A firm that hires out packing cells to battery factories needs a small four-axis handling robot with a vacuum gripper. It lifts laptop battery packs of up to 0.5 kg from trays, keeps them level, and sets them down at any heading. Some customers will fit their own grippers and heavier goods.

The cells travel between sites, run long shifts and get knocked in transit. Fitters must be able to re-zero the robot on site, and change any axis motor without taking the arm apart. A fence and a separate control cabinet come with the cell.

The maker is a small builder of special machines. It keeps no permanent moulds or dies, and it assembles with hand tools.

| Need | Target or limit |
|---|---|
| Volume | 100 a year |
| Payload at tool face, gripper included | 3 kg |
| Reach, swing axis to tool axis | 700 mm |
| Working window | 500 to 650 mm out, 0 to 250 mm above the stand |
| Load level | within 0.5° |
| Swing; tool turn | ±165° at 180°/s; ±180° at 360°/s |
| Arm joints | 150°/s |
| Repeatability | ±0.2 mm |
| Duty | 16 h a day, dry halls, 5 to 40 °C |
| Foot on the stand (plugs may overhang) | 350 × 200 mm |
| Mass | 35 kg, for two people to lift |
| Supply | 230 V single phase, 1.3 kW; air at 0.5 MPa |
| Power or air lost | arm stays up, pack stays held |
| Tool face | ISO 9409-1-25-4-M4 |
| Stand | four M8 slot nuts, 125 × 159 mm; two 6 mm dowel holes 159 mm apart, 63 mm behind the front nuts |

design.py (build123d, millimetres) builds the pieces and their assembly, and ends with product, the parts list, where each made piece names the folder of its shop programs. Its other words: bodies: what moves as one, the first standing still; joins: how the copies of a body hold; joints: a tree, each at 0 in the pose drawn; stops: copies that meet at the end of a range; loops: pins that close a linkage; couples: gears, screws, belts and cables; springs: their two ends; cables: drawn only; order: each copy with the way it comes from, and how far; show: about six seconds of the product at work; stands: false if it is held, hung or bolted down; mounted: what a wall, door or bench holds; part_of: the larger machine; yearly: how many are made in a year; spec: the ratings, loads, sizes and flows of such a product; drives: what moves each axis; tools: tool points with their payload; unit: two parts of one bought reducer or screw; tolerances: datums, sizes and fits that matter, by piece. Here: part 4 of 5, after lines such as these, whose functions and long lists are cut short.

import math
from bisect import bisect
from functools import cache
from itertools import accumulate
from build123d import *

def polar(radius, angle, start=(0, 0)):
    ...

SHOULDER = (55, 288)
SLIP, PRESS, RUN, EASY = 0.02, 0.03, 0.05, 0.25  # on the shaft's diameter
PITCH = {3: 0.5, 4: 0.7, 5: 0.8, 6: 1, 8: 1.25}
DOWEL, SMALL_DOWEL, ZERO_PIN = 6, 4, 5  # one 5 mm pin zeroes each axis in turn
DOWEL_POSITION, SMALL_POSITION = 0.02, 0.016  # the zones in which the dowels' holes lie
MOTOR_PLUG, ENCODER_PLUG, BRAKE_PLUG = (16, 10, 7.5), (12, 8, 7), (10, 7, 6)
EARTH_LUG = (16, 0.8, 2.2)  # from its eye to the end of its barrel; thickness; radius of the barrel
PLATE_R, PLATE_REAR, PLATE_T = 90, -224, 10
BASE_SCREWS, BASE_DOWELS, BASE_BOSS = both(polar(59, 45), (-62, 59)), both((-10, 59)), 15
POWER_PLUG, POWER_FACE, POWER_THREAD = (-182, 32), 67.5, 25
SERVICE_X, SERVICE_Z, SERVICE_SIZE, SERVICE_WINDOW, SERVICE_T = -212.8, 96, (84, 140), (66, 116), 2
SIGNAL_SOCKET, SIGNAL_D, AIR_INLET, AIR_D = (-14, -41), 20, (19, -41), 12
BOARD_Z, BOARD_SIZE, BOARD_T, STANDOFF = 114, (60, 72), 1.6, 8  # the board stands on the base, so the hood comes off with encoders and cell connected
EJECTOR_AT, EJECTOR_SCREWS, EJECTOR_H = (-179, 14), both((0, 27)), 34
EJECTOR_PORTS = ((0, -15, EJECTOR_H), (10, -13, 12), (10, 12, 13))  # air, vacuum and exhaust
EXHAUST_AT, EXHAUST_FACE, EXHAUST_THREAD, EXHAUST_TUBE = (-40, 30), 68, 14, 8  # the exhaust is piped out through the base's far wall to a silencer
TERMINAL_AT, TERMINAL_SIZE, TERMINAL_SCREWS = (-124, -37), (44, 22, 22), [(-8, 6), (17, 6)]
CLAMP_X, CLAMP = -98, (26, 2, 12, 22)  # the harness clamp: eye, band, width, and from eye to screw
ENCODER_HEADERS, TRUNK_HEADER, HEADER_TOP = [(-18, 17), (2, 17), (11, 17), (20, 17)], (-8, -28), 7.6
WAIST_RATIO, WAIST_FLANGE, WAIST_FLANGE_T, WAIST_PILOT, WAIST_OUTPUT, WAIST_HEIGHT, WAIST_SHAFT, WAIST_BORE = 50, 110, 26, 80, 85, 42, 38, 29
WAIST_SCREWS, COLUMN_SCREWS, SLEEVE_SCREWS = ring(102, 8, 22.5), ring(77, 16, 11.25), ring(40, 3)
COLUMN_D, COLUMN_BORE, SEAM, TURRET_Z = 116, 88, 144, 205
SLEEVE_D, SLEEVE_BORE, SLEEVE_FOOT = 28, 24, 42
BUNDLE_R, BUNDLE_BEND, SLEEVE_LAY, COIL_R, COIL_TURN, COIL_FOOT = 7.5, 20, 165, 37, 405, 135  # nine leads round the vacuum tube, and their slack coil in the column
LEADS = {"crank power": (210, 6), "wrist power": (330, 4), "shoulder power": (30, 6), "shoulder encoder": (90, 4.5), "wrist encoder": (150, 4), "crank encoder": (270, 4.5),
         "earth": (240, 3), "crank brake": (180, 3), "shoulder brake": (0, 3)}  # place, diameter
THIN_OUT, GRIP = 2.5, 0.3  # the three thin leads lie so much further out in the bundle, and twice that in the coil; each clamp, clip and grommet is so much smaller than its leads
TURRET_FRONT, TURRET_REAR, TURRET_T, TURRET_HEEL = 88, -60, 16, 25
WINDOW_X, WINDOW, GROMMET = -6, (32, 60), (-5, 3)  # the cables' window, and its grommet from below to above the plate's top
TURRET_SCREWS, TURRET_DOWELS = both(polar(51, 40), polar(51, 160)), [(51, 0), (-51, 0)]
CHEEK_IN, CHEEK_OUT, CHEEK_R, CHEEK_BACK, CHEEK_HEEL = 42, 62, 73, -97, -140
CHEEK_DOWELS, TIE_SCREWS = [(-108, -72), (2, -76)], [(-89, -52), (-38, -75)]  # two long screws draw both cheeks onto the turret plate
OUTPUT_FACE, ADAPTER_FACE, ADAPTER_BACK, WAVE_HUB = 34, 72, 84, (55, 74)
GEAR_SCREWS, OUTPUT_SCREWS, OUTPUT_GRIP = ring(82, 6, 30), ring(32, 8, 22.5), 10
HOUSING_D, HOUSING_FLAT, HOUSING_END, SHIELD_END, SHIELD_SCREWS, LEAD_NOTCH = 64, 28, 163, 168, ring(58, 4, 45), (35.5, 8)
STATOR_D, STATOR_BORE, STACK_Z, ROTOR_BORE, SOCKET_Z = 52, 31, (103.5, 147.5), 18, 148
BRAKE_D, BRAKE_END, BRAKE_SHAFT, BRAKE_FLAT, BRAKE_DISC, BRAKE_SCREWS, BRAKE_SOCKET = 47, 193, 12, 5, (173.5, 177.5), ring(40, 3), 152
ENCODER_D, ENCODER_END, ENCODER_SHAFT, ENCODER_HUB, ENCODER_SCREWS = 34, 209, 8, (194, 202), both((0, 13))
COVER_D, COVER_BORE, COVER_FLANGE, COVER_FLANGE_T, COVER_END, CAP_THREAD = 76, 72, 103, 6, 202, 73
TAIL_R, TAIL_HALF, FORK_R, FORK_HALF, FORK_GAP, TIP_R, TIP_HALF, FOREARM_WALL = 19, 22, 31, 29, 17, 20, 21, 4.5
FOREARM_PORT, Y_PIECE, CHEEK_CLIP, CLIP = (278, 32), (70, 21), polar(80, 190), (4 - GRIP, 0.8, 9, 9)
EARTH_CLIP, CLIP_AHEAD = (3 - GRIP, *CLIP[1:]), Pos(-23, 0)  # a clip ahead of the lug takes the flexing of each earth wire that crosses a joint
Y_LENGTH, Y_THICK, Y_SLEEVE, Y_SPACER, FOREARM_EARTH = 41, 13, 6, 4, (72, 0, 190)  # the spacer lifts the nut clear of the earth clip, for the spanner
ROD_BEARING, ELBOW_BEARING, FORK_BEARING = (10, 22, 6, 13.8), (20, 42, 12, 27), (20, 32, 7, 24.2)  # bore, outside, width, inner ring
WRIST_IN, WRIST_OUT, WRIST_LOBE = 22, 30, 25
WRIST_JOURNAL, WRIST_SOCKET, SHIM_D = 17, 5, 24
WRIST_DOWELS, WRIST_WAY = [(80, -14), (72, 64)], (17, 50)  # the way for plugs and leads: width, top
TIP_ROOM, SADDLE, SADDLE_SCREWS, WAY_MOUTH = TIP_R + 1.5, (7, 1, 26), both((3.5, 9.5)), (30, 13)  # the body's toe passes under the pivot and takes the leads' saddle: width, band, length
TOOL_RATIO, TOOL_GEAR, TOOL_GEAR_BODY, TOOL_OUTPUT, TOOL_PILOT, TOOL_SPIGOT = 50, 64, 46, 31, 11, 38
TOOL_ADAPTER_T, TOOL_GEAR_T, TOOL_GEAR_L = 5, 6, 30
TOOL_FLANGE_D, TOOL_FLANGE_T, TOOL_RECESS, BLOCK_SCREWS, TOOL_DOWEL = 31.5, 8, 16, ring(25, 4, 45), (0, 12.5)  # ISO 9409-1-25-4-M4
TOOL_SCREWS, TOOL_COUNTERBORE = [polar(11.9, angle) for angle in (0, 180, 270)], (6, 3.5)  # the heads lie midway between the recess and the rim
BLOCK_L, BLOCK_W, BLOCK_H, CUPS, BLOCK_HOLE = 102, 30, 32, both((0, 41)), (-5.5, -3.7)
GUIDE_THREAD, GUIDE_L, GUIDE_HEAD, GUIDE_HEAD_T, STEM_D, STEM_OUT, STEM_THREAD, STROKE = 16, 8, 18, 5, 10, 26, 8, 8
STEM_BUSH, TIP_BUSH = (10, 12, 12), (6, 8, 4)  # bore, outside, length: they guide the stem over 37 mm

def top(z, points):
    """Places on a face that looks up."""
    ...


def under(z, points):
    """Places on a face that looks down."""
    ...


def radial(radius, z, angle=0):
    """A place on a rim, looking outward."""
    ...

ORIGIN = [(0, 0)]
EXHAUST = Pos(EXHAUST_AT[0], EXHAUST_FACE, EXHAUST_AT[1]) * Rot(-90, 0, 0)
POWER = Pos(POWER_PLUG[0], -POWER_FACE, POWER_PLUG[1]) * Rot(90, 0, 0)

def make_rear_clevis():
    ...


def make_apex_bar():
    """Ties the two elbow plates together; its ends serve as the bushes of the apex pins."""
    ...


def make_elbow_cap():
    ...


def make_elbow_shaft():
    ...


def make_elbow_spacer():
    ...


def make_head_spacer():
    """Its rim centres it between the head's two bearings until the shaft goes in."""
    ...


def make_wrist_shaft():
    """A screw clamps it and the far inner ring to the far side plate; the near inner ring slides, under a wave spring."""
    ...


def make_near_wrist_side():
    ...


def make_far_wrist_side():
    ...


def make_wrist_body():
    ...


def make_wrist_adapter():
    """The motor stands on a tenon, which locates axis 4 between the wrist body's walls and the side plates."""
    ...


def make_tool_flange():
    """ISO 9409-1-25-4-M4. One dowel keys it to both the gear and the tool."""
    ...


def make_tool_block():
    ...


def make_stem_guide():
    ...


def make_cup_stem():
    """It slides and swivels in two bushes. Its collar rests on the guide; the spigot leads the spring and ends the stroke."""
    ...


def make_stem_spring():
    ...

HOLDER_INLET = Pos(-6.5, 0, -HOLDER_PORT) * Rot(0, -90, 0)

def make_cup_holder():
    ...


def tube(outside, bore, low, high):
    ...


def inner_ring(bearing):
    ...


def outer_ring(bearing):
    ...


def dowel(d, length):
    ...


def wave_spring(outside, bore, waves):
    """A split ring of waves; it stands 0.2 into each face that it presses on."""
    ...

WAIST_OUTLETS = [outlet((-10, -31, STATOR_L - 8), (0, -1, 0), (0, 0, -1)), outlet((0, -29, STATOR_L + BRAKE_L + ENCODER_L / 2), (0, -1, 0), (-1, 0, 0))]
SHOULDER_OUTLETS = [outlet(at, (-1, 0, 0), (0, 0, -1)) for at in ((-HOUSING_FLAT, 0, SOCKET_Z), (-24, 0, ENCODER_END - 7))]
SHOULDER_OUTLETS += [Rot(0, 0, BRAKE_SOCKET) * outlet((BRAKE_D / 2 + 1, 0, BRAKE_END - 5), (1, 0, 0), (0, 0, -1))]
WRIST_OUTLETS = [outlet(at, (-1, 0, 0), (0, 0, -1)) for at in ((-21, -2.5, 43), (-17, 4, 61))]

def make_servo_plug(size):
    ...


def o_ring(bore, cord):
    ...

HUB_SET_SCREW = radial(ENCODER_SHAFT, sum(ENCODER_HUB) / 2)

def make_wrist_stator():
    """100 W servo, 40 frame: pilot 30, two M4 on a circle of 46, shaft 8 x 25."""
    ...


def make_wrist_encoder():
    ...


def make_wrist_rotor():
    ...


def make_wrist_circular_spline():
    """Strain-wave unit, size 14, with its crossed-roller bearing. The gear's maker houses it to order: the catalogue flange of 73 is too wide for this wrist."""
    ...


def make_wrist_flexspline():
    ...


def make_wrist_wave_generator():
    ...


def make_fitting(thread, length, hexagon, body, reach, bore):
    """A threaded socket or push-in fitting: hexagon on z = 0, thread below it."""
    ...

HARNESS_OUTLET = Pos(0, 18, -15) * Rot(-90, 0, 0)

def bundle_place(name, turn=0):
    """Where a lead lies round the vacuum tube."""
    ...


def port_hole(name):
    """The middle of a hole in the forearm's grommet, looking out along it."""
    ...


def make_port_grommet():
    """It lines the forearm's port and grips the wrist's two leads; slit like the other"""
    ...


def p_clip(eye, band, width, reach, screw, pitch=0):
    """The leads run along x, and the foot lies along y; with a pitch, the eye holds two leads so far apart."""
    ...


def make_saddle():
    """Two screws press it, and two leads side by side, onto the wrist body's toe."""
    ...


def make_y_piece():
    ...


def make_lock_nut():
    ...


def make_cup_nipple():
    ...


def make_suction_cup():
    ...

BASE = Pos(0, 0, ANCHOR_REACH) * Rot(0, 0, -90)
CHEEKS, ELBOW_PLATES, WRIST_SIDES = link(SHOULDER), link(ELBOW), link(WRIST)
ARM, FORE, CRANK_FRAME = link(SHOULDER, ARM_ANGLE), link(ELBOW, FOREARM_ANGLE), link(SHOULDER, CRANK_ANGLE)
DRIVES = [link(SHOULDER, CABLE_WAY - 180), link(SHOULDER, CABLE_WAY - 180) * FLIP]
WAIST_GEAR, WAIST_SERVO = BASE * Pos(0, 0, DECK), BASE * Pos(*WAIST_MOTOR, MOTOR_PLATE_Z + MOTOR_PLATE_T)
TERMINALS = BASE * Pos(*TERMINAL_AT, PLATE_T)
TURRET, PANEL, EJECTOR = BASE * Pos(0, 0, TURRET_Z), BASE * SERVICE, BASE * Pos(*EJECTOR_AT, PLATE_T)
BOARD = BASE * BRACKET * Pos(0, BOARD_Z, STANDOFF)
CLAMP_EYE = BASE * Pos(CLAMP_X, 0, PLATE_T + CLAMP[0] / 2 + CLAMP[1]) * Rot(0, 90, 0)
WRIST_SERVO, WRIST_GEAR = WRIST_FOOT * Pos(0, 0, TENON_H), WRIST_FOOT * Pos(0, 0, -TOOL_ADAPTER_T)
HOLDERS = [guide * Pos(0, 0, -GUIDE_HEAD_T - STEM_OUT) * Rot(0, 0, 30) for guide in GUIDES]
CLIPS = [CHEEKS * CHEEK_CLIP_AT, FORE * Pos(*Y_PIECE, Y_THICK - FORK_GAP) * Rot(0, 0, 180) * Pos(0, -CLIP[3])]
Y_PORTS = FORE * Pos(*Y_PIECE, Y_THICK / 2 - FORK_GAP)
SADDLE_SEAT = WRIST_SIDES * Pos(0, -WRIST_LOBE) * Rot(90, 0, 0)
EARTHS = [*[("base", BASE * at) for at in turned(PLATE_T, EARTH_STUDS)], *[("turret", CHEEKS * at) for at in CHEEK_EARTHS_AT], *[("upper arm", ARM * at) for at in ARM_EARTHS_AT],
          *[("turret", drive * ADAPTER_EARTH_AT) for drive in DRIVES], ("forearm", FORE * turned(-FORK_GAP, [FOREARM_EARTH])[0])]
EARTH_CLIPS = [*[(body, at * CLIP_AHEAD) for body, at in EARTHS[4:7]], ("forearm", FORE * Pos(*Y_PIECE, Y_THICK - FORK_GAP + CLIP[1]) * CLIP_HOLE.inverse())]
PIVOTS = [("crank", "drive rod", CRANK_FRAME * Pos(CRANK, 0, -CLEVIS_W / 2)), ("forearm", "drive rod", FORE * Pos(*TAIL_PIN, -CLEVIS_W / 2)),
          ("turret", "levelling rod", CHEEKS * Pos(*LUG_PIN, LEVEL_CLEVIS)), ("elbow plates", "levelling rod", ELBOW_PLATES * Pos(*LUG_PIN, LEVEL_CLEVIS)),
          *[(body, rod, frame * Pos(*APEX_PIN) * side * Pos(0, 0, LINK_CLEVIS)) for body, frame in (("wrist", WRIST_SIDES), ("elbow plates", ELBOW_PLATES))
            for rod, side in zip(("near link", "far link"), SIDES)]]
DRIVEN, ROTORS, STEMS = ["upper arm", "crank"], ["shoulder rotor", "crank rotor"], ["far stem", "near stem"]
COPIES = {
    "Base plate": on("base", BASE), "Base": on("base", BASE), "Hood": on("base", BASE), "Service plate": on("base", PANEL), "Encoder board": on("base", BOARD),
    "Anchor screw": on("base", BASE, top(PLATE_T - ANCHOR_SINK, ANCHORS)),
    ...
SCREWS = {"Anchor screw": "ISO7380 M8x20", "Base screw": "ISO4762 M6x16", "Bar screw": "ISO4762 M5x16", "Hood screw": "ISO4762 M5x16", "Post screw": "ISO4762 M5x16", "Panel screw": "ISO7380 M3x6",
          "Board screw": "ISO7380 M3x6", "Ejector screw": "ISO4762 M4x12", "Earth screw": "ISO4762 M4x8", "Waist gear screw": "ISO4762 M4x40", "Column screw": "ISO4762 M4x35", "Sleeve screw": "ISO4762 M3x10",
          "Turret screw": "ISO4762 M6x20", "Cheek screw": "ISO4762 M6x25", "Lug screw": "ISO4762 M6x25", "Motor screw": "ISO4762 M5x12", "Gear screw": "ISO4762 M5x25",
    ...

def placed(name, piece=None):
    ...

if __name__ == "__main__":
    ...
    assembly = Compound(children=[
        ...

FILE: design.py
        *placed("Rear clevis", make_rear_clevis()),  # Rear clevis
        *placed("Clevis screw"),  # Clevis screw
        *placed("Apex bar", make_apex_bar()),  # Apex bar
        *placed("Elbow shaft", make_elbow_shaft()),  # Elbow shaft
        *placed("Elbow cap", make_elbow_cap()),  # Elbow cap
        *placed("Elbow spacer", make_elbow_spacer()),  # Elbow spacer
        *placed("Head spacer", make_head_spacer()),  # Head spacer
        *placed("Elbow spring", wave_spring(31.5, 28.5, waves=4)),  # Elbow spring
        *placed("Cap screw"),  # Cap screw
        *placed("Shaft screw"),  # Shaft screw
        *placed("Elbow bearing inner ring", inner_ring(ELBOW_BEARING)),  # Elbow bearing inner ring
        *placed("Elbow bearing outer ring", outer_ring(ELBOW_BEARING)),  # Elbow bearing outer ring
        *placed("Forearm bearing inner ring", inner_ring(FORK_BEARING)),  # Forearm bearing inner ring
        *placed("Forearm bearing outer ring", outer_ring(FORK_BEARING)),  # Forearm bearing outer ring
        *placed("Cable clip", p_clip(*CLIP, 4, 4)),  # Cable clip
        *placed("Earth clip", p_clip(*EARTH_CLIP, 4)),  # Earth clip
        *placed("Clip screw"),  # Clip screw
        *placed("Y piece", make_y_piece()),  # Y piece
        *placed("Y screw"),  # Y screw
        *placed("Y sleeve", tube(Y_SLEEVE, 4.2, 0, Y_THICK)),  # Y sleeve
        *placed("Y spacer", tube(Y_SLEEVE + 2, 4.2, 0, Y_SPACER)),  # Y spacer
        *placed("Y nut", make_lock_nut()),  # Y nut
        *placed("Port grommet", make_port_grommet()),  # Port grommet
        *placed("Wrist saddle", make_saddle()),  # Wrist saddle
        *placed("Saddle screw"),  # Saddle screw
        *placed("Wrist shaft", make_wrist_shaft()),  # Wrist shaft
        *placed("Wrist shim", tube(SHIM_D, WRIST_JOURNAL + 0.1, 0, WRIST_IN - TIP_HALF)),  # Wrist shim
        *placed("Wrist spring", wave_spring(SHIM_D, WRIST_JOURNAL + 0.2, waves=3)),  # Wrist spring
        *placed("Pivot screw"),  # Pivot screw
        *placed("Wrist body", make_wrist_body()),  # Wrist body
        *placed("Near wrist side", make_near_wrist_side()),  # Near wrist side
        *placed("Far wrist side", make_far_wrist_side()),  # Far wrist side
        *placed("Side screw"),  # Side screw
        *placed("Wrist dowel", dowel(SMALL_DOWEL, 8)),  # Wrist dowel
        *placed("Wrist adapter", make_wrist_adapter()),  # Wrist adapter
        *placed("Wrist seal", o_ring(TOOL_SPIGOT, 1)),  # Wrist seal
        *placed("Wrist stator", make_wrist_stator()),  # Wrist stator
        *placed("Wrist encoder", make_wrist_encoder()),  # Wrist encoder
        *placed("Wrist rotor", make_wrist_rotor()),  # Wrist rotor
        *placed("Wrist motor plug", make_servo_plug(MOTOR_PLUG)),  # Wrist motor plug
        *placed("Wrist encoder plug", make_servo_plug(ENCODER_PLUG)),  # Wrist encoder plug
        *placed("Wrist motor screw"),  # Wrist motor screw
        *placed("Wrist circular spline", make_wrist_circular_spline()),  # Wrist circular spline
        *placed("Wrist flexspline", make_wrist_flexspline()),  # Wrist flexspline
        *placed("Wrist wave generator", make_wrist_wave_generator()),  # Wrist wave generator
        *placed("Wrist gear screw"),  # Wrist gear screw
        *placed("Tool flange", make_tool_flange()),  # Tool flange
        *placed("Tool screw"),  # Tool screw
        *placed("Tool dowel", dowel(SMALL_DOWEL, 16)),  # Tool dowel
        *placed("Tool block", make_tool_block()),  # Tool block
        *placed("Block screw"),  # Block screw
        *placed("Stem guide", make_stem_guide()),  # Stem guide
        *placed("Stem bush", tube(STEM_BUSH[1], STEM_BUSH[0], 0, STEM_BUSH[2])),  # Stem bush
        *placed("Tip bush", tube(TIP_BUSH[1], TIP_BUSH[0], 0, TIP_BUSH[2])),  # Tip bush
        *placed("Stem spring", make_stem_spring()),  # Stem spring
        *placed("Cup stem", make_cup_stem()),  # Cup stem
        *placed("Cup holder", make_cup_holder()),  # Cup holder
        *placed("Tube fitting", make_fitting(5, 4, 10, 10, 16, 6)),  # Tube fitting
        *placed("Cup nipple", make_cup_nipple()),  # Cup nipple
        *placed("Suction cup", make_suction_cup()),  # Suction cup
    ])


def n(name, *numbers):
    """Names of copies: all of them, or those with these numbers."""
    return [f"{name}-{k}" for k in numbers or range(1, len(COPIES[name]) + 1)]


def spot(frame, *point):
    return [round(v, 3) for v in (frame * Pos(*point)).position]


def way(frame, *direction):
    return [round(v, 4) for v in (frame * Pos(*direction)).position - frame.position]


def thread(d, places, depth, male=False, pitch=None):
    return [{"male": male, "d": d, "pitch": pitch or PITCH[d], "from": spot(p, 0, 0, 0), "to": spot(p, 0, 0, -depth)} for p in places]


def made(material, finish, *names):
    return {name: {"folder": name.lower().replace(" ", "_"), "material": material, "finish": finish} for name in names}


def unit(bought, finish, material, grams, threads={}):
    return {name: {"bought": bought, "finish": finish, "material": material, "grams": g, "threads": threads.get(name, [])} for name, g in grams.items()}


WROUGHT, CAST = "aluminium 6061-T6", "aluminium A356"
RED, GREY = "#a5142a", "#77766f"
PIECES = {
    **made(CAST, f"{RED} paint", "Upper arm", "Forearm"), **made(CAST, "#7c2229 paint", "Base"), **made(CAST, "#55534e paint", "Hood"),
    **made(WROUGHT, f"{RED} anodised", "Gear ring", "Column", "Drive flange"),
    **made(WROUGHT, f"{GREY} anodised", "Base plate", "Turret plate", "Near cheek", "Far cheek", "Levelling lug", "Drive cover", "Finned cap", "Plain cap", "Crank", "Levelling rod",
           "Upper link", "Near elbow plate", "Far elbow plate", "Rear clevis", "Wrist body", "Near wrist side", "Far wrist side"),
    **made("aluminium 7075-T6", f"{GREY} anodised", "Drive rod"),
    **made(WROUGHT, "#3c3c3c anodised", "Elbow cap", "Apex bar"),
    **made(WROUGHT, "aluminium", "Hood bar", "Motor post", "Motor plate", "Motor adapter", "End shield", "Wrist adapter", "Tool flange", "Tool block"),
    **made("alloy steel 42CrMo4", "blackened steel", "Link pin", "Elbow shaft", "Elbow spacer", "Head spacer", "Wrist shaft", "Rotor shaft", "Hub journal", "Stop pin"),
    **made("stainless steel 303", "stainless steel", "Pin bush", "Cup stem"), **made("brass C360", "nickel", "Stem guide", "Cup holder"),
    **made("stainless steel 304", "stainless steel", "Stem spring"), **made("acetal (POM)", "black plastic", "Cable sleeve"),
    **made("aluminium 5052-H32", "#55534e paint", "Service plate"), **made("aluminium 5052-H32", "aluminium", "Board bracket"), **made("FR4", "green", "Encoder board"),
    **{name: {"bought": size} for name, size in SCREWS.items()},
    **{f"{name} bearing {part} ring": {"bought": f"BEARING {size}"} for name, size in (("Rod", 6900), ("Elbow", 6004), ("Forearm", 6804), ("Motor", 6902), ("Hub", 6204)) for part in ("inner", "outer")},
    "Dowel": {"bought": "ISO2338 6x16"}, "Standoff": {"bought": "STANDOFF M3x8"}, "Slot washer": {"bought": "ISO7089 M5"}, "Y nut": {"bought": "ISO10511 M4"}, "Earth nut": {"bought": "ISO10511 M4"},
    "Wrist dowel": {"bought": "ISO2338 4x8"}, "Tool dowel": {"bought": "ISO2338 4x16"},
    "Gear seal": {"bought": "ORING 56x1.5", "material": "rubber NBR"}, "Wrist seal": {"bought": "ORING 38x1", "material": "rubber NBR"},
    **unit("AC servo motor 230 V 200 W, 60 frame, 0.64 N m at 3000 rpm, 24 V brake, absolute encoder, with keyed plugs", "black paint", "steel",
           {"Waist stator": 570, "Waist rotor": 210, "Waist brake": 440, "Waist encoder": 70, "Waist motor plug": 6, "Waist encoder plug": 4}),
    **unit("frameless servo motor 230 V 300 W, stator 52, 0.95 N m at 3000 rpm, with keyed plug", "black paint", "steel", {"Shoulder stator": 460, "Shoulder rotor": 150, "Shoulder motor plug": 6}),
    **unit("spring-applied brake 24 V 7 W, 0.75 N m, with keyed plug", "zinc steel", "steel", {"Shoulder brake": 240, "Brake disc": 12, "Shoulder brake plug": 2}, {"Shoulder brake": thread(3, top(BRAKE_END, ENCODER_SCREWS), 7)}),
    **unit("multi-turn absolute kit encoder 5 V, with keyed plug", "black plastic", "PBT-GF30", {"Shoulder encoder": 25, "Shoulder encoder plug": 4}),
    **unit("multi-turn absolute kit encoder 5 V, with keyed plug", "aluminium", "aluminium", {"Encoder hub": 4}, {"Encoder hub": thread(3, [HUB_SET_SCREW], ENCODER_SHAFT / 2)}),
    **unit("AC servo motor 230 V 100 W, 40 frame, 0.32 N m at 3000 rpm, absolute encoder, shaft seal, with keyed plugs", "black paint", "steel",
           {"Wrist stator": 280, "Wrist rotor": 85, "Wrist encoder": 35, "Wrist motor plug": 6, "Wrist encoder plug": 4}),
    **unit("radial shaft seal 15 x 24 x 5", "black rubber", "rubber NBR", {"Shaft seal": 3}),
    **unit("parallel key DIN 6885 A, 5 x 5 x 16", "steel", "steel C45", {"Shaft key": 3}),
    **unit("strain wave reducer size 25, 50:1, hollow shaft, with crossed-roller bearing", "steel", "steel", {"Waist circular spline": 900, "Waist flexspline": 750, "Waist wave generator": 430},
           {"Waist flexspline": thread(4, top(WAIST_HEIGHT, COLUMN_SCREWS), 11)}),
    **unit("strain wave reducer size 20, 100:1, with crossed-roller bearing", "steel", "steel", {"Shoulder circular spline": 540, "Shoulder flexspline": 310, "Shoulder wave generator": 130},
           {"Shoulder flexspline": thread(6, under(OUTPUT_FACE, OUTPUT_SCREWS), 13), "Shoulder wave generator": thread(4, [radial(14, WAVE_HUB[0] + 4, 180)], 7)}),
    **unit("strain wave reducer size 14, 50:1, with crossed-roller bearing, housed to order with a flange of 64", "stainless steel", "steel", {"Wrist circular spline": 270, "Wrist flexspline": 90, "Wrist wave generator": 50},
           {"Wrist flexspline": thread(3, under(-TOOL_GEAR_L, TOOL_SCREWS), 9), "Wrist wave generator": thread(4, [radial(10, -11, 180)], 6)}),
    **unit("timing pulley HTD 5M, 20 teeth, bore 14 with keyway", "aluminium", "aluminium", {"Motor pulley": 28}, {"Motor pulley": thread(4, [radial(13, -6, a) for a in (90, 180)], 6)}),
    **unit("timing pulley HTD 5M, 40 teeth, bore 38", "aluminium", "aluminium", {"Gear pulley": 85}, {"Gear pulley": thread(4, [radial(25, -6, a) for a in (90, 180)], 6)}),
    **unit("timing belt HTD 400-5M-9", "black rubber", "rubber CR", {"Belt": 14}),
    **unit("screened circular connector 12 poles and leading earth, 400 V 10 A, feed-through M25 with a keyed plug on each side", "black plastic", "zinc",
           {"Power socket": 50, "Power plug": 65, "Harness plug": 20}, {"Power socket": thread(POWER_THREAD, [Pos()], 8, True, 1.5)}),
    **unit("plug-in terminal block 400 V 10 A, with earth bar and a keyed plug for each motor and brake", "grey plastic", "PA6 V0", {"Terminal block": 35}),
    **unit("screened circular connector 19 poles 60 V, feed-through M20 with nut and a keyed plug on each side", "black plastic", "zinc",
           {"Signal socket": 35, "Socket nut": 6, "Signal plug": 50, "Inner signal plug": 5},
           {"Signal socket": thread(SIGNAL_D, [Pos()], 9, True, 1.5), "Socket nut": thread(SIGNAL_D, [Pos(0, 0, 4)], 4, False, 1.5)}),
    **unit("bulkhead push-in union for 6 mm tube, M12 with nut", "nickel", "brass", {"Air inlet": 18, "Inlet nut": 4},
           {"Air inlet": thread(AIR_D, [Pos()], 14, True, 1), "Inlet nut": thread(AIR_D, [Pos(0, 0, 4)], 4, False, 1)}),
    **unit("vacuum ejector 0.5 MPa with non-return valve, 24 V 1 W supply and blow-off valves, filter, vacuum switch and ported exhaust", "light grey plastic", "PBT-GF30", {"Ejector": 90}),
    **unit("bulkhead push-in union for 8 mm tube, M14", "nickel", "brass", {"Exhaust union": 26}, {"Exhaust union": thread(EXHAUST_THREAD, [Pos()], 14, True, 1)}),
    **unit("plug-in silencer with 8 mm stem", "black plastic", "HDPE", {"Silencer": 3}),
    **unit("hardened dowel pin ISO 8734, 10 m6 x 24", "steel", "bearing steel 100Cr6", {"Limit pin": 15}),
    **unit("hardened dowel pin ISO 8734, 10 m6 x 36", "steel", "bearing steel 100Cr6", {"Low stop pin": 22}),
    **unit("circlip DIN 471, 15 x 1", "blackened steel", "spring steel", {"Shaft circlip": 0.7}),
    **unit("circlip DIN 472, 28 x 1.2", "blackened steel", "spring steel", {"Motor circlip": 1.8}),
    **unit("circlip DIN 472, 47 x 1.75", "blackened steel", "spring steel", {"Hub circlip": 6.5}),
    **unit("polyurethane pad 14 x 12 x 16, 95 Shore A", "#b9772a rubber", "rubber", {"Heel buffer": 3}),
    **unit("polyurethane bar 8 x 18, 95 Shore A, cut to 108", "#b9772a rubber", "rubber", {"Waist buffer": 18}),
    **unit("polyurethane pad 14 x 30 x 18, 95 Shore A", "black rubber", "rubber", {"Crank buffer": 9}),
    **unit("polyurethane buffer 18 x 8, 70 Shore D", "#b9772a rubber", "rubber", {"Hub buffer": 2.5}),
    **unit("self-adhesive EPDM foam strip 5 x 3", "black rubber", "foam", {"Hood seal": 1}),
    **unit("split cable grommet 32 x 60 for ten leads", "black rubber", "rubber EPDM", {"Harness grommet": 22}),
    **unit("split angled cable grommet 32 x 20 for four leads", "black rubber", "rubber EPDM", {"Port grommet": 5}),
    **unit("split wave spring that clings in a 28 bore, 24.5 x 0.3, 4 waves, 2 high, 40 N at 1", "steel", "spring steel", {"Motor spring": 0.3}),
    **unit("wave spring 31.5 x 28.5 x 0.3, 4 waves, 2.5 high, 40 N at 1", "steel", "spring steel", {"Elbow spring": 0.3}),
    **unit("wave spring 24 x 17.2 x 0.3, 3 waves, 1.6 high, 60 N at 1", "steel", "spring steel", {"Wrist spring": 0.3}),
    **unit("PTFE-filled plain bush 10 x 12 x 12", "grey plastic", "acetal (POM)", {"Stem bush": 0.6}),
    **unit("PTFE-filled plain bush 6 x 8 x 4", "grey plastic", "acetal (POM)", {"Tip bush": 0.2}),
    **unit("shim ring DIN 988, 17 x 24 x 1", "steel", "spring steel", {"Wrist shim": 2}),
    **unit("ring terminal M4 for 1.5 mm2 earth wire", "tin", "copper", {"Earth lug": 1}),
    **unit("twin P-clip for two 4 mm leads, with M4 hole", "tin", "steel", {"Cable clip": 1.8}),
    **unit("P-clip for a 3 mm wire, with M4 hole", "tin", "steel", {"Earth clip": 1.3}),
    **unit("twin cable saddle for two 4 mm leads, with two M3 holes", "blackened steel", "steel", {"Wrist saddle": 1.5}),
    **unit("spacer sleeve 6 x 4.2 x 13", "zinc steel", "steel", {"Y sleeve": 1.5}),
    **unit("spacer sleeve 8 x 4.2 x 4", "zinc steel", "steel", {"Y spacer": 1.1}),
    **unit("screen clamp, P-clip 26 with M5 hole and a split conductive insert for ten leads", "tin", "steel", {"Harness clamp": 16}),
    **unit("screen clamp, P-clip 26 with M5 hole and a split conductive insert for ten leads", "black rubber", "rubber EPDM", {"Clamp insert": 5}),
    **unit("push-in Y piece for 6 mm tube", "black plastic", "PBT-GF30", {"Y piece": 12}),
    **unit("push-in fitting M5 for 6 mm tube", "nickel", "brass", {"Tube fitting": 6}, {"Tube fitting": thread(5, [Pos()], 4, True)}),
    **unit("suction cup 32 with M5 nipple", "nickel", "brass", {"Cup nipple": 6}, {"Cup nipple": thread(5, [Pos(0, 0, 5)], 5, True)}),
    **unit("suction cup 32 with M5 nipple", "black rubber", "rubber NBR", {"Suction cup": 3}),
}
for name in ("Cap screw", "Shaft screw", "Side screw", "Anchor screw"):
    PIECES[name]["finish"] = "stainless steel"
for name in ("Motor spring", "Elbow spring", "Wrist spring", "Shaft circlip", "Motor circlip", "Hub circlip"):
    PIECES[name]["flexible"] = True
PIECES["Anchor screw"]["hosted"] = True  # into the slot nuts of the stand
# Fine threads, and threads between made pieces.
for name, threads in {"Hood": thread(POWER_THREAD, [POWER], 7, False, 1.5), "Base": thread(EXHAUST_THREAD, [EXHAUST], 7, False, 1),
                      "Drive cover": thread(CAP_THREAD, top(COVER_END, ORIGIN), 8, False, 1), "Tool block": thread(GUIDE_THREAD, under(-BLOCK_H, CUPS), GUIDE_L + 1, False, 1),
                      "Stem guide": thread(GUIDE_THREAD, top(GUIDE_L, ORIGIN), GUIDE_L - 2, True, 1), "Cup holder": thread(6, [Pos()], STEM_THREAD + 1.5),
                      "Cup stem": thread(6, top(-GUIDE_HEAD_T - STEM_OUT - 2, ORIGIN), STEM_THREAD - 2, True),
                      **{cap: thread(CAP_THREAD, top(COVER_END - 2, ORIGIN), 5, True, 1) for cap in ("Finned cap", "Plain cap")}}.items():
    PIECES[name]["threads"] = threads

BODIES = {"base": []}
for name, copies in COPIES.items():
    for copy, (body, _) in zip(n(name), copies):
        BODIES.setdefault(body, []).append(copy)

UP, DOWN, NEAR, FAR, FRONT, BACK = [0, 0, 1], [0, 0, -1], [-1, 0, 0], [1, 0, 0], [0, -1, 0], [0, 1, 0]


def hinge(name, on, moves, frame, **more):
    return {"name": name, "type": "hinge", "on": on, "moves": moves, "at": spot(frame, 0, 0, 0), "axis": way(frame, 0, 0, 1), **more}


def put(copies, side=None, travel=60):
    return {"put": copies if isinstance(copies, list) else [copies], **({"from": side, "travel": travel} if side else {})}


def driven_in(name, *numbers, travel=45):
    """Screws and pins, each along its own axis."""
    steps = {}
    for copy in n(name, *numbers):
        steps.setdefault(tuple(way(COPIES[name][int(copy.rpartition("-")[2]) - 1][1], 0, 0, 1)), []).append(copy)
    return [put(copies, list(side), travel) for side, copies in steps.items()]


def earthed(*numbers, travel=20):
    return driven_in("Earth lug", *numbers, travel=travel) + driven_in("Earth screw", *numbers, travel=travel + 20)


def group(name, *steps):
    return {"group": name, "steps": list(steps)}


def bearing(kind, k, side, travel=20):
    return put(n(f"{kind} bearing inner ring", k) + n(f"{kind} bearing outer ring", k), side, travel)


def outward(k):
    return way(PIVOTS[k - 1][2], 0, 0, 1)


def rod_group(copy, *ends):
    return group(copy[:-2].lower() + copy[-2:], put(copy), *[bearing("Rod", 2 * k - j, [-v for v in outward(k)]) for k in ends for j in (0, 1)])


def bush(k):
    return put(f"Pin bush-{k}", [-v for v in outward(k)], 18)


def pinned(*ends):
    return [step for k in ends for step in (put(f"Link pin-{k}", outward(k), 40), put(f"Pin screw-{k}" if k < 7 else f"Apex screw-{k - 6}", outward(k), 45))]


def span(first, count):
    return range(first, first + count)


def shoulder_drive(k, cheek, out, back):
    """One cheek with its gear and its motor. The shaft is pressed through the front bearing, whose inner ring is backed up through the seal's bore."""
    rotor = group(f"rotor {k}", put(f"Rotor shaft-{k}"), put(f"Shoulder rotor-{k}", out, 110), bearing("Motor", 2 * k, out, 50))
    servo = group(f"servo {k}", put(f"Motor adapter-{k}"), bearing("Motor", 2 * k - 1, out, 90), put(f"Motor circlip-{k}", out, 80), put(f"Shoulder stator-{k}", out, 75),
                  rotor, put(f"@rotor {k}", out, 115), put(f"Shaft circlip-{k}", back, 35),
                  group(f"shield {k}", put(f"End shield-{k}"), put(f"Motor spring-{k}", back, 15)), put(f"@shield {k}", out, 50), *driven_in("Shield screw", *span(4 * k - 3, 4)), put([f"Shoulder brake-{k}", f"Brake disc-{k}"], out, 40), *driven_in("Brake screw", *span(3 * k - 2, 3)),
                  put(f"Encoder hub-{k}", out, 15), *driven_in("Hub set screw", k, travel=10), put(f"Shoulder encoder-{k}", out, 20), *driven_in("Encoder screw", *span(2 * k - 1, 2)),
                  put(f"Shaft seal-{k}", back, 35), *driven_in("Shaft key", k, travel=10), put(f"Shoulder wave generator-{k}", back, 30), *driven_in("Set screw", 4 + k, travel=12))
    return [put(cheek), put(n("Shoulder circular spline", k) + n("Shoulder flexspline", k), out), put(f"Gear seal-{k}", out, 20), servo, put(f"@servo {k}", out),
            *driven_in("Gear screw", *span(6 * k - 5, 6), travel=150), *earthed(7 + k, travel=130)]


# Screws go in with medium thread locker, dowels with retaining compound, and the wrist servo's face with liquid gasket against the gear's grease.
# The leads are laid in with their plugs on, as each joint is built.
ORDER = [
    put("Base plate-1"), put(n("Dowel", 1, 2), UP, 20), put(n("Motor post"), UP), *driven_in("Post screw", 1, 2, 3, 4), put("Ejector-1", UP), *driven_in("Ejector screw"), *earthed(1, 2, 3),
    group("bracket", put("Board bracket-1"), put(n("Standoff"), BACK, 15), put("Hood bar-1", BACK, 20), *driven_in("Bracket screw"), put("Encoder board-1", FRONT, 30), *driven_in("Board screw")),
    put("@bracket", UP, 60), *driven_in("Bar screw"),
    put("Terminal block-1", UP, 70), *driven_in("Terminal screw"), put(["Harness clamp-1", "Clamp insert-1"], UP, 30), *driven_in("Clamp screw"),
    group("waist", put("Base-1"), put("Hood seal-1", BACK, 15), put("Exhaust union-1", FAR, 25),
          group("waist gear", put(["Waist circular spline-1", "Waist flexspline-1", "Waist wave generator-1"]), put("Gear pulley-1", DOWN, 40), *driven_in("Set screw", 3, 4, travel=12)),
          put("@waist gear", UP, 150), put("Gear ring-1", UP, 100), *driven_in("Waist gear screw", travel=60), put("Stop pin-1", UP, 30), put(n("Waist buffer"), UP, 30)),
    put("@waist", UP, 100), *driven_in("Base screw"),
    group("waist servo", put(["Waist stator-1", "Waist rotor-1", "Waist brake-1", "Waist encoder-1"]), put("Motor plate-1", DOWN, 40), *driven_in("Motor screw", travel=120),
          put("Motor pulley-1", DOWN, 30), *driven_in("Set screw", 1, 2, travel=12)),
    put("@waist servo", UP, 140),
    {"put": ["Belt-1"], "in_place": "wound"},
    put(n("Slot washer"), UP, 100), *driven_in("Post screw", 5, 6, 7, 8, travel=120), put(["Waist motor plug-1", "Waist encoder plug-1"], NEAR, 15),
    group("column", put("Column-1"), put(n("Dowel", 3, 4), UP, 20)), put("@column", UP), *driven_in("Column screw", travel=90),
    put("Cable sleeve-1", UP, 180), *driven_in("Sleeve screw", travel=80),
    put("Turret plate-1", UP, 30), *driven_in("Turret screw"), put("Harness grommet-1", UP, 30), put("Crank buffer-1", UP, 15), put(n("Dowel", 5, 6), NEAR, 20), put(n("Dowel", 7, 8), FAR, 20),
    group("near side", *shoulder_drive(1, "Near cheek-1", NEAR, FAR), put("Dowel-9", BACK, 20), group("lug", put("Levelling lug-1"), bush(3)), put("@lug", BACK, 30), *driven_in("Lug screw"),
          *driven_in("Limit pin", 1, travel=30),
          group("arm", put("Upper arm-1"), bearing("Elbow", 1, NEAR), put("Head spacer-1", FAR, 30), bearing("Elbow", 2, FAR), *driven_in("Hub buffer", travel=75), *earthed(6, 7, travel=75),
                *driven_in("Earth clip", 2, 3, travel=75), *driven_in("Clip screw", 3, 4, travel=95)),
          put("@arm", FAR, 40), put("Hub journal-1", FAR, 80), *driven_in("Hub screw", travel=100)),
    put("@near side", NEAR, 120), *driven_in("Cheek screw", 1, 2),
    group("far side", *shoulder_drive(2, "Far cheek-1", FAR, NEAR), put(["Cable clip-1", "Earth clip-1"], NEAR, 20), *driven_in("Clip screw", 1, 2), *earthed(4, 5),
          *driven_in("Low stop pin", travel=30), group("crank", put("Crank-1"), bush(1), *driven_in("Limit pin", 2, travel=30), put("Heel buffer-1", way(COPIES["Heel buffer"][0][1], 0, -1, 0), 15)),
          put("@crank", NEAR, 30), *driven_in("Output screw", travel=70), bearing("Hub", 1, NEAR, 50), put("Hub circlip-1", NEAR, 40),
          rod_group("Drive rod-1", 1, 2), put("@drive rod-1", way(CRANK_FRAME, 1, 0, 0), 60), *pinned(1)),
    put("@far side", FAR, 120), *driven_in("Cheek screw", 3, 4), *driven_in("Tie screw", travel=120),
    *driven_in("Shoulder motor plug", travel=15), *driven_in("Shoulder encoder plug", travel=15), *driven_in("Shoulder brake plug", travel=15),
    put("Drive flange-1", NEAR, 170), put("Drive flange-2", FAR, 170), put("Drive cover-1", NEAR, 130), put("Drive cover-2", FAR, 130), *driven_in("Cover screw", travel=110), put("Finned cap-1", NEAR, 30), put("Plain cap-1", FAR, 30),
    group("forearm", put("Forearm-1"), bush(2), group("y piece", put("Y piece-1"), put("Y sleeve-1", NEAR, 20)), put("@y piece", way(FORE, 0, -1, 0), 70),
          *[put(copy, way(FORE, 0, -1, 0), 80) for copy in ("Cable clip-2", "Earth clip-4")], *driven_in("Y screw"),
          *[{"put": [copy], "path": [way(FORE, 0, 0, lift), way(FORE, 0, -80, 0)]} for copy, lift in (("Y spacer-1", 11), ("Y nut-1", 7))], *driven_in("Earth stud"),
          *[{"put": [copy], "path": [way(FORE, 0, 0, 8), way(FORE, 0, -60, 0)]} for copy in ("Earth lug-10", "Earth nut-1")], put("Port grommet-1", way(FORE, 0, -1, 0), 20),
          bearing("Forearm", 3, NEAR), put("Wrist shaft-1", FAR), bearing("Forearm", 4, FAR)),
    put("@forearm", way(FORE, 0.3, 1, 0), 110), *pinned(2), put("Elbow shaft-1", NEAR, 80), put("Elbow spacer-1", NEAR, 30), put("Elbow spacer-2", FAR, 30), put("Elbow spring-1", FAR, 30),
    bearing("Forearm", 1, NEAR), bearing("Forearm", 2, FAR),
    group("near plate", put("Near elbow plate-1"), put("Dowel-10", NEAR, 20), group("clevis", put("Rear clevis-1"), bush(4)), put("@clevis", NEAR, 30), *driven_in("Clevis screw"),
          put("Elbow cap-1", NEAR, 20), *driven_in("Cap screw", *span(1, 6))),
    put("@near plate", NEAR, 40), *driven_in("Shaft screw", 1), put("Apex bar-1", FAR, 40),
    group("far plate", put("Far elbow plate-1"), put("Elbow cap-2", FAR, 20), *driven_in("Cap screw", *span(7, 6))), put("@far plate", FAR, 40), *driven_in("Shaft screw", 2),
    rod_group("Levelling rod-1", 3, 4), put("@levelling rod-1", BACK, 80), *pinned(3, 4),
    put("Wrist spring-1", NEAR, 15), put("Wrist shim-1", FAR, 15),
    group("near wrist side", put("Near wrist side-1"), bush(5)),
    group("wrist", put("Wrist body-1"), *driven_in("Wrist dowel", travel=15), put("@near wrist side", NEAR, 30), *driven_in("Side screw", 1, 2, 3, 4)), put("@wrist", NEAR, 80),
    group("wrist side", put("Far wrist side-1"), bush(6)), put("@wrist side", FAR, 40), *driven_in("Side screw", 5, 6, 7, 8), *driven_in("Pivot screw"),
    rod_group("Upper link-1", 5, 7), put("@upper link-1", way(FORE, 0, 1, 0), 80), rod_group("Upper link-2", 6, 8), put("@upper link-2", way(FORE, 0, 1, 0), 80), *pinned(5, 6, 7, 8),
    group("wrist drive", put(["Wrist stator-1", "Wrist rotor-1", "Wrist encoder-1"]), put("Wrist adapter-1", DOWN, 30), *driven_in("Wrist motor screw", travel=70),
          put("Wrist wave generator-1", DOWN, 25), *driven_in("Set screw", 7, travel=12), put("Wrist seal-1", DOWN, 25), put(["Wrist circular spline-1", "Wrist flexspline-1"], DOWN, 30),
          put(["Wrist motor plug-1", "Wrist encoder plug-1"], BACK, 15)),
    put("@wrist drive", DOWN, 90), *driven_in("Wrist gear screw"), put("Wrist saddle-1", DOWN, 15), *driven_in("Saddle screw"),
    group("flange", put("Tool flange-1"), *driven_in("Tool dowel", travel=20)), put("@flange", DOWN, 15), *driven_in("Tool screw"),
    group("block", put("Tool block-1"), put(n("Tip bush"), UP, 10)), put("@block", DOWN, 15), *driven_in("Block screw"),
    *[step for k in (1, 2) for step in (
        put(f"Stem spring-{k}", DOWN, 40),
        group(f"stem {k}", put(f"Stem guide-{k}"), put(f"Stem bush-{k}", DOWN, 15), put(f"Cup stem-{k}", UP), put(f"Cup holder-{k}", DOWN, 20), put([f"Cup nipple-{k}", f"Suction cup-{k}"], DOWN, 15)),
        put(f"@stem {k}", DOWN, 40), *driven_in("Tube fitting", k, travel=10))],
    # The hood slides on with its plug mated, on the trunk's service loop: belt, waist motor and ejector are changed from here. All four anchors stay outside it.
    # The service plate comes 40 mm out on its leads' slack, and is freed by its inner plug and its air tube; the encoders stay on their board and cell.
    group("hood", put("Hood-1"), put("Power socket-1", NEAR, 20), put("Harness plug-1", FAR, 15)), put("@hood", BACK, 160), *driven_in("Hood screw"),
    group("panel", put("Service plate-1"), put("Signal socket-1", BACK, 20), put("Socket nut-1", FRONT, 20), put("Inner signal plug-1", FRONT, 15), put("Air inlet-1", BACK, 20), put("Inlet nut-1", FRONT, 20)),
    put("@panel", BACK, 40), *driven_in("Panel screw"), put("Power plug-1", NEAR, 30), put("Signal plug-1", BACK, 30), *driven_in("Anchor screw"), put("Silencer-1", FAR, 20),
]

JOINS = [
    *[[f"Rod bearing outer ring-{2 * k - j}", rod, "press"] for rod, ends in (("Drive rod-1", (1, 2)), ("Levelling rod-1", (3, 4)), ("Upper link-1", (5, 7)), ("Upper link-2", (6, 8))) for k in ends for j in (0, 1)],
    *[[copy, "Upper arm-1", "press"] for copy in n("Elbow bearing outer ring")], *[[copy, "Forearm-1", "press"] for copy in n("Forearm bearing outer ring", 1, 3, 4)],
    ["Hub bearing outer ring-1", "Crank-1", "press"], ["Hub circlip-1", "Crank-1", "snap"], ["Low stop pin-1", "Far cheek-1", "press"], ["Heel buffer-1", "Crank-1", "glue"],
    *[join for k in (1, 2) for join in (
        [f"Shoulder stator-{k}", f"Motor adapter-{k}", "glue"], [f"Shaft seal-{k}", f"Motor adapter-{k}", "press"], [f"Shoulder rotor-{k}", f"Rotor shaft-{k}", "glue"],
        *[[copy, f"Rotor shaft-{k}", "press"] for copy in n("Motor bearing inner ring", 2 * k - 1, 2 * k)],
        [f"Motor circlip-{k}", f"Motor adapter-{k}", "snap"], [f"Shaft circlip-{k}", f"Rotor shaft-{k}", "snap"],
        [f"Motor spring-{k}", f"End shield-{k}", "press"], [f"Stem bush-{k}", f"Stem guide-{k}", "press"], [f"Tip bush-{k}", "Tool block-1", "press"])],
    *[[copy, f"{seat}-1", "press"] for copy, seat in zip(n("Pin bush"), ("Crank", "Forearm", "Levelling lug", "Rear clevis", "Near wrist side", "Far wrist side"))],
    *[[copy, f"{seat}-1", "press"] for copy, seat in zip(n("Dowel"), ["Base plate"] * 2 + ["Column"] * 2 + ["Turret plate"] * 4 + ["Near cheek", "Near elbow plate"])],
    *[[copy, "Wrist body-1", "press"] for copy in n("Wrist dowel")], ["Tool dowel-1", "Tool flange-1", "press"], ["Limit pin-1", "Near cheek-1", "press"], ["Limit pin-2", "Crank-1", "press"],
    *[[copy, "Upper arm-1", "glue"] for copy in n("Hub buffer")], ["Crank buffer-1", "Turret plate-1", "glue"], *[[copy, "Gear ring-1", "glue"] for copy in n("Waist buffer")],
    ["Harness grommet-1", "Turret plate-1", "press"], ["Hood seal-1", "Base-1", "glue"], ["Port grommet-1", "Forearm-1", "snap"], ["Silencer-1", "Exhaust union-1", "press"],
    *[[copy, "Board bracket-1", "press"] for copy in n("Standoff")],
]


def located(holes, zone=DOWEL_POSITION, spigots=()):
    """Two round dowels, or a dowel and a spigot, go in together only where they are held to position."""
    return {"features": [{"at": list(p), "size": size, "position": zone} for points, size in ((holes, "H7"), (spigots, "h8")) for p in points]}

TOLERANCES = {
    "Base plate": located((*p, PLATE_T - 2) for p in BASE_DOWELS),
    "Base": located((*p, PLATE_T + 2) for p in BASE_DOWELS),
    "Column": located((*p, TURRET_Z - 2) for p in TURRET_DOWELS),
    "Turret plate": located([(*p, 2) for p in TURRET_DOWELS] + [(SHOULDER[0] + x, side * (CHEEK_IN - 2), SHOULDER[1] + y - TURRET_Z) for x, y in CHEEK_DOWELS for side in (1, -1)]),
    **{f"{name} cheek": located((*p, side * (CHEEK_IN + 2)) for p in CHEEK_DOWELS) for name, side in (("Near", 1), ("Far", -1))},
    "Wrist body": located([(*p, side * (WRIST_IN - 2)) for p in WRIST_DOWELS for side in (1, -1)], SMALL_POSITION),
    **{f"{name} wrist side": located([(*p, side * (WRIST_IN + 2)) for p in WRIST_DOWELS], SMALL_POSITION) for name, side in (("Near", 1), ("Far", -1))},
    "Tool flange": located([(*TOOL_DOWEL, -2), (0, 0, 2 - TOOL_FLANGE_T)]),
    "Tool block": located([(*TOOL_DOWEL, -2)], spigots=[((TOOL_RECESS - SLIP) / 2, 0, 1)]),
}


def run(body, frame, *points):
    """Points of a cable on one body, each (x, y, z) or (x, y, z, and the way it heads)."""
    return [(body, Vector(spot(frame, *p[:3])), Vector(way(frame, *p[3:])) if p[3:] else None) for p in points]


def cable(d, finish, *runs):
    points, through = [p for r in runs for p in r], []
    for k, (body, at, heading) in enumerate(points):
        heading = heading or (at - points[k - 1][1]).normalized() + (points[k + 1][1] - at).normalized()
        through.append([body, [round(v, 2) for v in at], [round(v, 3) for v in heading.normalized()]])
    return {"d": d, "finish": finish, "through": through}


def from_terminals(x, level):
    """A motor lead from its plug in the terminal block's inner face."""
    return run("base", TERMINALS, (x, TERMINAL_SIZE[1] / 2, level, 0, 1, 0))


def to_plug(body, frame, size):
    return run(body, frame, (size[0] / 2, 0, size[2] / 2, -1, 0, 0))


def from_lug(k, heading=-1):
    """The end of an earth wire in that lug's barrel."""
    return run(*EARTHS[k - 1], (-EARTH_LUG[0], 0, EARTH_LUG[2], heading, 0, 0))


def to_lug(k):
    return from_lug(k, 1)


def from_signal_plug(x, y):
    return run("base", PANEL, (SIGNAL_SOCKET[0] + x, SIGNAL_SOCKET[1] + y, 13, 0, 0, 1))


def from_header(k):
    """An encoder cable from its plug on the board, down behind the waist motor and forward under it."""
    y, z = ENCODER_HEADERS[k][0], BOARD_Z + ENCODER_HEADERS[k][1]
    return run("base", BOARD, (*ENCODER_HEADERS[k], HEADER_TOP, 0, 0, 1)) + run("base", BASE, (-166, y, z - 14, 0, 0, -1), (-167, y, 60, 0, 0, -1), (-145, y, 35 - 4 * (k == 1), 1, 0, 0))


def through_sleeve(x, y):
    """Through the clamp, under the belt and into the sleeve, at that place in the bundle."""
    half = CLAMP[2] / 2
    return run("base", CLAMP_EYE, *[(x, y, along, 0, 0, 1) for along in (-half, half, -CLAMP_X - BUNDLE_BEND)], (-BUNDLE_BEND, y, x - CLAMP_X, -1, 0, 0))


def through_grommet(x, y):
    return run("turret", TURRET, *[(WINDOW_X + x, y, TURRET_T + z, 0, 0, 1) for z in GROMMET])


def up_the_waist(name):
    """A lead is held only by the clamp and the grommet, some 440 mm apart along it. In the column it lies in a slack coil,
    which winds and unwinds with axis 1 like a clock spring: its lower half stays with the base, and its upper half goes with the turret."""
    (angle, d), rise = LEADS[name], TURRET_Z + TURRET_T + GROMMET[0] - COIL_FOOT
    lay, coil = [(*bundle_place(name, SLEEVE_LAY * k / 4), SLEEVE_FOOT + (COIL_FOOT - SLEEVE_FOOT) * k / 4) for k in (1, 2, 3)], []
    for k in range(15):
        t, ease = k / 16, math.sin(k * math.pi / 8) / (2 * math.pi)
        radius = BUNDLE_R + (COIL_R - BUNDLE_R) * math.sin(math.pi * t) ** 2 + (d < 4) * THIN_OUT * (1 + (2 < k < 14))
        coil.append((*polar(radius, angle + SLEEVE_LAY + COIL_TURN * (t - 0.6 * ease), (WINDOW_X * (t - ease) ** 4, 0)), COIL_FOOT + rise * (t + 0.35 * ease)))
    return (through_sleeve(*bundle_place(name)) + run("base", BASE, *lay, *coil[:8]) + run("turret", BASE, *coil[8:])
            + through_grommet(*bundle_place(name, SLEEVE_LAY + COIL_TURN)))


def into_drive(k, kind):
    """A power, encoder or brake lead (0, 1, 2): along the cheek's groove, under the flange, and along the flat of the motor's housing to its plug."""
    y = (0.6, -5, 5.4)[kind]
    points = [(-72, y, 42, 1, 0, 1), (-57, y, 55.5, 1, 0, 1), (-52, y, 69, 0, 0, 1), (-43, y, 87, 1, 0, 0.7), (-31.7, y, 106, 0, 0, 1)]
    if kind == 1:
        points += [(-30.6, -7.6, z, 0, 0, 1) for z in (SOCKET_Z - 12, HOUSING_END - 6)] + [(-32.8, -5, SHIELD_END + 6)]
    if kind == 2:
        points += [(-29.8, 7, z, 0, 0, 1) for z in (SOCKET_Z - 12, HOUSING_END - 6)] + [(-30, 10, SHIELD_END)]
    return run("turret", DRIVES[k], *points) + to_plug("turret", DRIVES[k] * SHOULDER_OUTLETS[kind], (MOTOR_PLUG, ENCODER_PLUG, BRAKE_PLUG)[kind])


def motor_earth(k):
    """The motor lead's earth core, from the plug round the housing to the adapter's earth screw."""
    return run("turret", DRIVES[k], (-32, 5, SOCKET_Z - 3, -0.1, 1, -0.3), (-29, 18, 133), (-29, 17, 113), (-33, 16, 95)) + to_lug(8 + k)


def through_clip(k, body, z):
    return run(body, CLIPS[k], *[(x * (1, -1)[k], 0, (CLIP[0] + 4) / 2 + CLIP[1] + z, (1, -1)[k], 0, 0) for x in (-CLIP[2] / 2, CLIP[2] / 2)])


def through_earth_clip(k, heading):
    return run(*EARTH_CLIPS[k - 1], *[(heading * x, 0, EARTH_CLIP[0] / 2 + CLIP[1], heading, 0, 0) for x in (-CLIP[2] / 2, CLIP[2] / 2)])


def through_port(name):
    return run("forearm", FORE * port_hole(name), (0, 0, -6, 0, 0, 1), (0, 0, 6, 0, 0, 1))


def to_wrist(name, z):
    """A wrist lead: slack round the crank's hub and in a bight in the arm; over the elbow on the near side of the drive rod; down the forearm to its grommet.
    From there to the saddle under the wrist it hangs in a loop of 105 mm, which the lowest pitch of the forearm does not draw taut."""
    return (through_clip(0, "turret", z)
            + run("upper arm", ARM, (*polar(57, 100), z - 30), (*polar(49, 65), z - 24), (*polar(49, 25), z - 22), (62, -12, z - 18), (76, -46, z - 12), (104, -61, z - 8), (150, -54, z), (186, -40, z + 2),
                  (204, -10, z + 2.5), (212, 24, z + 8))
            + run("forearm", FORE, (-62, -38, z + 12.5), (-58, -2, z + 12.5), (-35, 24, z + 11), (0, 35, z + 9)) + through_clip(1, "forearm", z)
            + run("forearm", FORE, (130, 15, z + 4), (200, 15, z - 3), (250, 13, z - 4)) + through_port(name) + run("forearm", FORE, (290, -29, z - 12), (301, -40, z - 20), (317, -41, z - 19))
            + run("wrist", SADDLE_SEAT, *[(x, z, 2 - GRIP / 2, 1, 0, 0) for x in (0, SADDLE[0])]) + run("wrist", WRIST_SIDES, (19.5, -17.5, z)))


def from_y_piece(side):
    return run("forearm", Y_PORTS, (Y_LENGTH / 2 - 15, side * Y_THICK / 2, 0, 1, 0, 0), (Y_LENGTH / 2, side * Y_THICK / 2, 0, 1, 0, 0))


def at_ejector(k, heading):
    """The end of a tube, 8 deep in the air, vacuum or exhaust port."""
    x, y, z = EJECTOR_PORTS[k]
    return run("base", EJECTOR, (x - 8, y, z, heading, 0, 0) if k else (x, y, z - 8, 0, 0, heading))


BLACK_LEAD, EARTH_LEAD, AIR_TUBE = "black rubber", "#9ab52a plastic", "#e8cf2a plastic"
# Rails, all from the controller's cabinet, whose breaker and drivers guard the motors against overload:
#   230 V servo drivers, one for each motor, limited to the gears' peak: 3.5 A for the waist, 2.8 A for the shoulder and the crank, 1.5 A for the wrist.
#   24 V 2 A: the three brakes (0.3 A each, from their drivers' brake outputs); the ejector's two valves and its vacuum switch.
#   5 V 1 A: the four encoders, through the signal connector and the encoder board's fuse; its 3.6 V cell keeps their turn counts.
# The two-channel stop circuit makes a category 1 stop: the drivers brake all axes, then lose their torque, and the spring brakes close. If the mains fail, the brakes close at once.
# The ejector's non-return valve keeps the cups' vacuum if air or current fail; a pack is let go only by the blow-off valve. Air at 0.5 MPa comes to the union on the service plate.
# Its exhaust leaves by a tube and a silencer outside the base.
# The power connector has only the 12 phases and a leading earth; the brakes' 24 V comes by the signal connector to the terminal block.
# From there the shoulder's and the crank's brake each have a two-core lead and a plug of their own; the waist servo's brake is fed through its motor's plug.
# Earth goes to a screw of its own on the base plate; a second screw outside takes a strap to the stand, and from a third a chain of 1.5 mm2 wires runs to turret, upper arm and forearm, clipped on each side of each joint.
# Each motor lead has an earth core as well: to the servo's case at waist and wrist, and to a screw on the motor adapter at the shoulder. The seats of all earth screws and the joint faces are masked from the coat.
# All motor and encoder leads are screened robot cable. Their screens lie bare in the harness clamp's insert, and the board carries the encoders' screens through to the signal connector.
# Cables, in this order: the two trunks; the service loop from the hood's plug to the terminal block; two for earth; the brakes' feed; power for the waist, shoulder, crank and wrist motors;
# the board's feed and the four encoders, each on a data pair of its own to its driver; valves and vacuum switch to the controller's outputs and input; air to the ejector; vacuum to the cups;
# the exhaust; the shoulder's and the crank's brake; earth to the turret, the upper arm, the forearm and the two motor adapters.
CABLES = [
    cable(10, BLACK_LEAD, run("base", BASE, (POWER_PLUG[0], -POWER_FACE - 52, POWER_PLUG[1], 0, -1, 0), (POWER_PLUG[0], -POWER_FACE - 84, 0, 0, 0, -1))),
    cable(8, BLACK_LEAD, run("base", PANEL, (*SIGNAL_SOCKET, -SERVICE_T - 52, 0, 0, -1)) + run("base", BASE, (-298, -48, 46, 0, -1, -0.25), (-272, -125, 0, 0.3, -0.7, -0.65))),
    cable(9, BLACK_LEAD, run("base", BASE * POWER * HARNESS_OUTLET, (0, 0, 0, 0, 0, 1)), run("base", BASE, (-180, -46, 128, 0, 0, 1), (-150, -43.5, 158, 1, 0, 0), (-119, -43.5, 128, 0, 0, -1)),
          run("base", TERMINALS, (5, -5, TERMINAL_SIZE[2], 0, 0, -1))),
    cable(2.5, EARTH_LEAD, run("base", TERMINALS, (TERMINAL_SIZE[0] / 2, 8.5, 4, 1, 0, 0)), to_lug(1)),
    cable(3, EARTH_LEAD, from_lug(2), run(*EARTHS[1], (-27, 12, EARTH_LUG[2], 0, 1, 0), (-27, 24, -PLATE_T, 0, 0, -1))),
    cable(3, "grey plastic", from_signal_plug(-5, 3), run("base", BASE, (-184, -24, 59), (-171, -31, 86), (-166, -43, 83), (-166, -42, 63), (-158, -31, 51)),
          run("base", TERMINALS, (-18, 7, TERMINAL_SIZE[2], 0, 0, -1))),
    cable(6, BLACK_LEAD, run("base", TERMINALS, (-12, -5, TERMINAL_SIZE[2], 0, 0, 1)), to_plug("base", WAIST_SERVO * WAIST_OUTLETS[0], MOTOR_PLUG)),
    cable(6, BLACK_LEAD, from_terminals(-18, 8), up_the_waist("shoulder power"), into_drive(0, 0)),
    cable(6, BLACK_LEAD, from_terminals(-12, 18), up_the_waist("crank power"), into_drive(1, 0)),
    cable(4, BLACK_LEAD, from_terminals(-11, 8), up_the_waist("wrist power"), run("turret", BASE, (-19, 3, 239)), to_wrist("wrist power", 2), to_plug("wrist", WRIST_SERVO * WRIST_OUTLETS[0], MOTOR_PLUG)),
    cable(4.5, BLACK_LEAD, from_signal_plug(0, 0), run("base", BASE, (-189, -18, 58), (-181, -35, 77), (-173, -39, 96), (-161, -28, 103), (-161, -13, 96)), run("base", BOARD, (*TRUNK_HEADER, HEADER_TOP, 0, 0, -1))),
    cable(4.5, BLACK_LEAD, run("base", BOARD, (*ENCODER_HEADERS[0], HEADER_TOP, 0, 0, 1)), run("base", BASE, (-155, -27, 145)), to_plug("base", WAIST_SERVO * WAIST_OUTLETS[1], ENCODER_PLUG)),
    cable(4.5, BLACK_LEAD, from_header(3), up_the_waist("shoulder encoder"), into_drive(0, 1)),
    cable(4.5, BLACK_LEAD, from_header(1), up_the_waist("crank encoder"), into_drive(1, 1)),
    cable(4, BLACK_LEAD, from_header(2), up_the_waist("wrist encoder"), run("turret", BASE, (-5, 5, 245), (-24, 29, 253)), to_wrist("wrist encoder", -2), run("wrist", WRIST_SIDES, (26, 10, -5, 0.1, 1, 0)),
          to_plug("wrist", WRIST_SERVO * WRIST_OUTLETS[1], ENCODER_PLUG)),
    cable(3, "grey plastic", from_signal_plug(-5, -4), run("base", BASE, (-185, -26, 55), (-175, -41, 46), (-171, -36, 35)), run("base", EJECTOR, (6, -22, EJECTOR_H - 6, 0, 1, 0))),
    cable(6, AIR_TUBE, run("base", PANEL, (*AIR_INLET, 12, 0, 0, 1)), run("base", BASE, (-176, 28, 74, 0, 0.5, 1), (-175, 36, 94, 0, 0, 1), (-175, 17.5, 113, 0, -1, 0), (-175, -1, 94, 0, 0, -1)), at_ejector(0, -1)),
    cable(6, AIR_TUBE, at_ejector(1, 1), through_sleeve(0, 0), run("base", BASE, (0, 0, SEAM, 0, 0, 1)), through_grommet(0, 0),
          run("turret", BASE, (-13, -10, 247), (-22, -22, 275), (-36, -26, 340), (-59, -26, 388), (-38, -26, 428)),
          run("upper arm", ARM, (123, 102, 24), (139, 56, 14), (137, 14, 2), (143, -14, 0), (166, -29, -2), (193, -17, -4), (213, 4, -4), (243, 20, -10)),
          run("forearm", FORE, (-34, 6, -11.5), (-18, 30, -11.5), (12, 34, -11.5)), run("forearm", Y_PORTS, (-Y_LENGTH / 2, 0, 0, 1, 0, 0), (15 - Y_LENGTH / 2, 0, 0, 1, 0, 0))),
    cable(6, AIR_TUBE, from_y_piece(-1), run("forearm", FORE, (135, 22, -7), (195, 21, 4), (250, 19, 5)), through_port("far cup"), run("forearm", FORE, (281, -52, 2), (247, -118, -48), (264, -166, -68), (322, -160, -50)),
          run(STEMS[0], HOLDERS[0] * HOLDER_INLET, (0, 0, 40, 0, 0, -1), (0, 0, 4, 0, 0, -1))),
    cable(6, AIR_TUBE, from_y_piece(1), run("forearm", FORE, (135, 32, -7), (195, 25, -1), (256, 20, -3)), through_port("near cup"), run("forearm", FORE, (322, -44, 2), (325, -80, -26), (311, -126, -46), (324, -154, -16), (362, -150, 36)),
          run(STEMS[1], HOLDERS[1] * HOLDER_INLET, (0, 0, 22, 0, 0, -1), (0, 0, 4, 0, 0, -1))),
    cable(EXHAUST_TUBE, AIR_TUBE, at_ejector(2, 1), run("base", BASE, (-67, 26, 25, 1, 0, 0.1)), run("base", BASE * EXHAUST, (0, 0, -14, 0, 0, 1))),
    cable(3, "grey plastic", from_terminals(-6, 3), up_the_waist("shoulder brake"), into_drive(0, 2)),
    cable(3, "grey plastic", from_terminals(-4, 20), run("base", BASE, (-121, -6, 37)), up_the_waist("crank brake"), into_drive(1, 2)),
    cable(3, EARTH_LEAD, from_lug(3), run("base", BASE, (-160, -14, 18), (-133, -11, 23)), up_the_waist("earth"), run("turret", BASE, (-11, 21, 238), (-18, 37, 243)), to_lug(4)),
    cable(3, EARTH_LEAD, from_lug(5), through_earth_clip(1, -1), run("upper arm", ARM, (*polar(54, 62), -31), (*polar(47, 25), -29), (54, -1, -31), (74, -7, -14), (54, -11, 6)),
          through_earth_clip(2, 1), to_lug(6)),
    cable(3, EARTH_LEAD, from_lug(7), through_earth_clip(3, -1), run("upper arm", ARM, (19, -48, 10), (35, -37, 13), (49, -26, 10), (65, -31, 8), (84, -52, 2), (106, -61, 1), (150, -54, 7), (184, -38, 8.5), (200, -9, 5), (208, 25, 5)),
          run("forearm", FORE, (-60, -32, 6), (-54, -3, 7), (-33, 22, 4), (0, 32, 3), (32, 22, -1)), through_earth_clip(4, 1), run("forearm", FORE, (101, 13, 2), (104, 6, -8)), to_lug(10)),
    *[cable(2.5, EARTH_LEAD, motor_earth(k)) for k in (0, 1)],
]

product = {
    "name": "Four-axis parallel-link handling robot",
    "yearly": 100,
    "pieces": PIECES,
    "bodies": BODIES,
    "joins": JOINS,
    "tolerances": TOLERANCES,
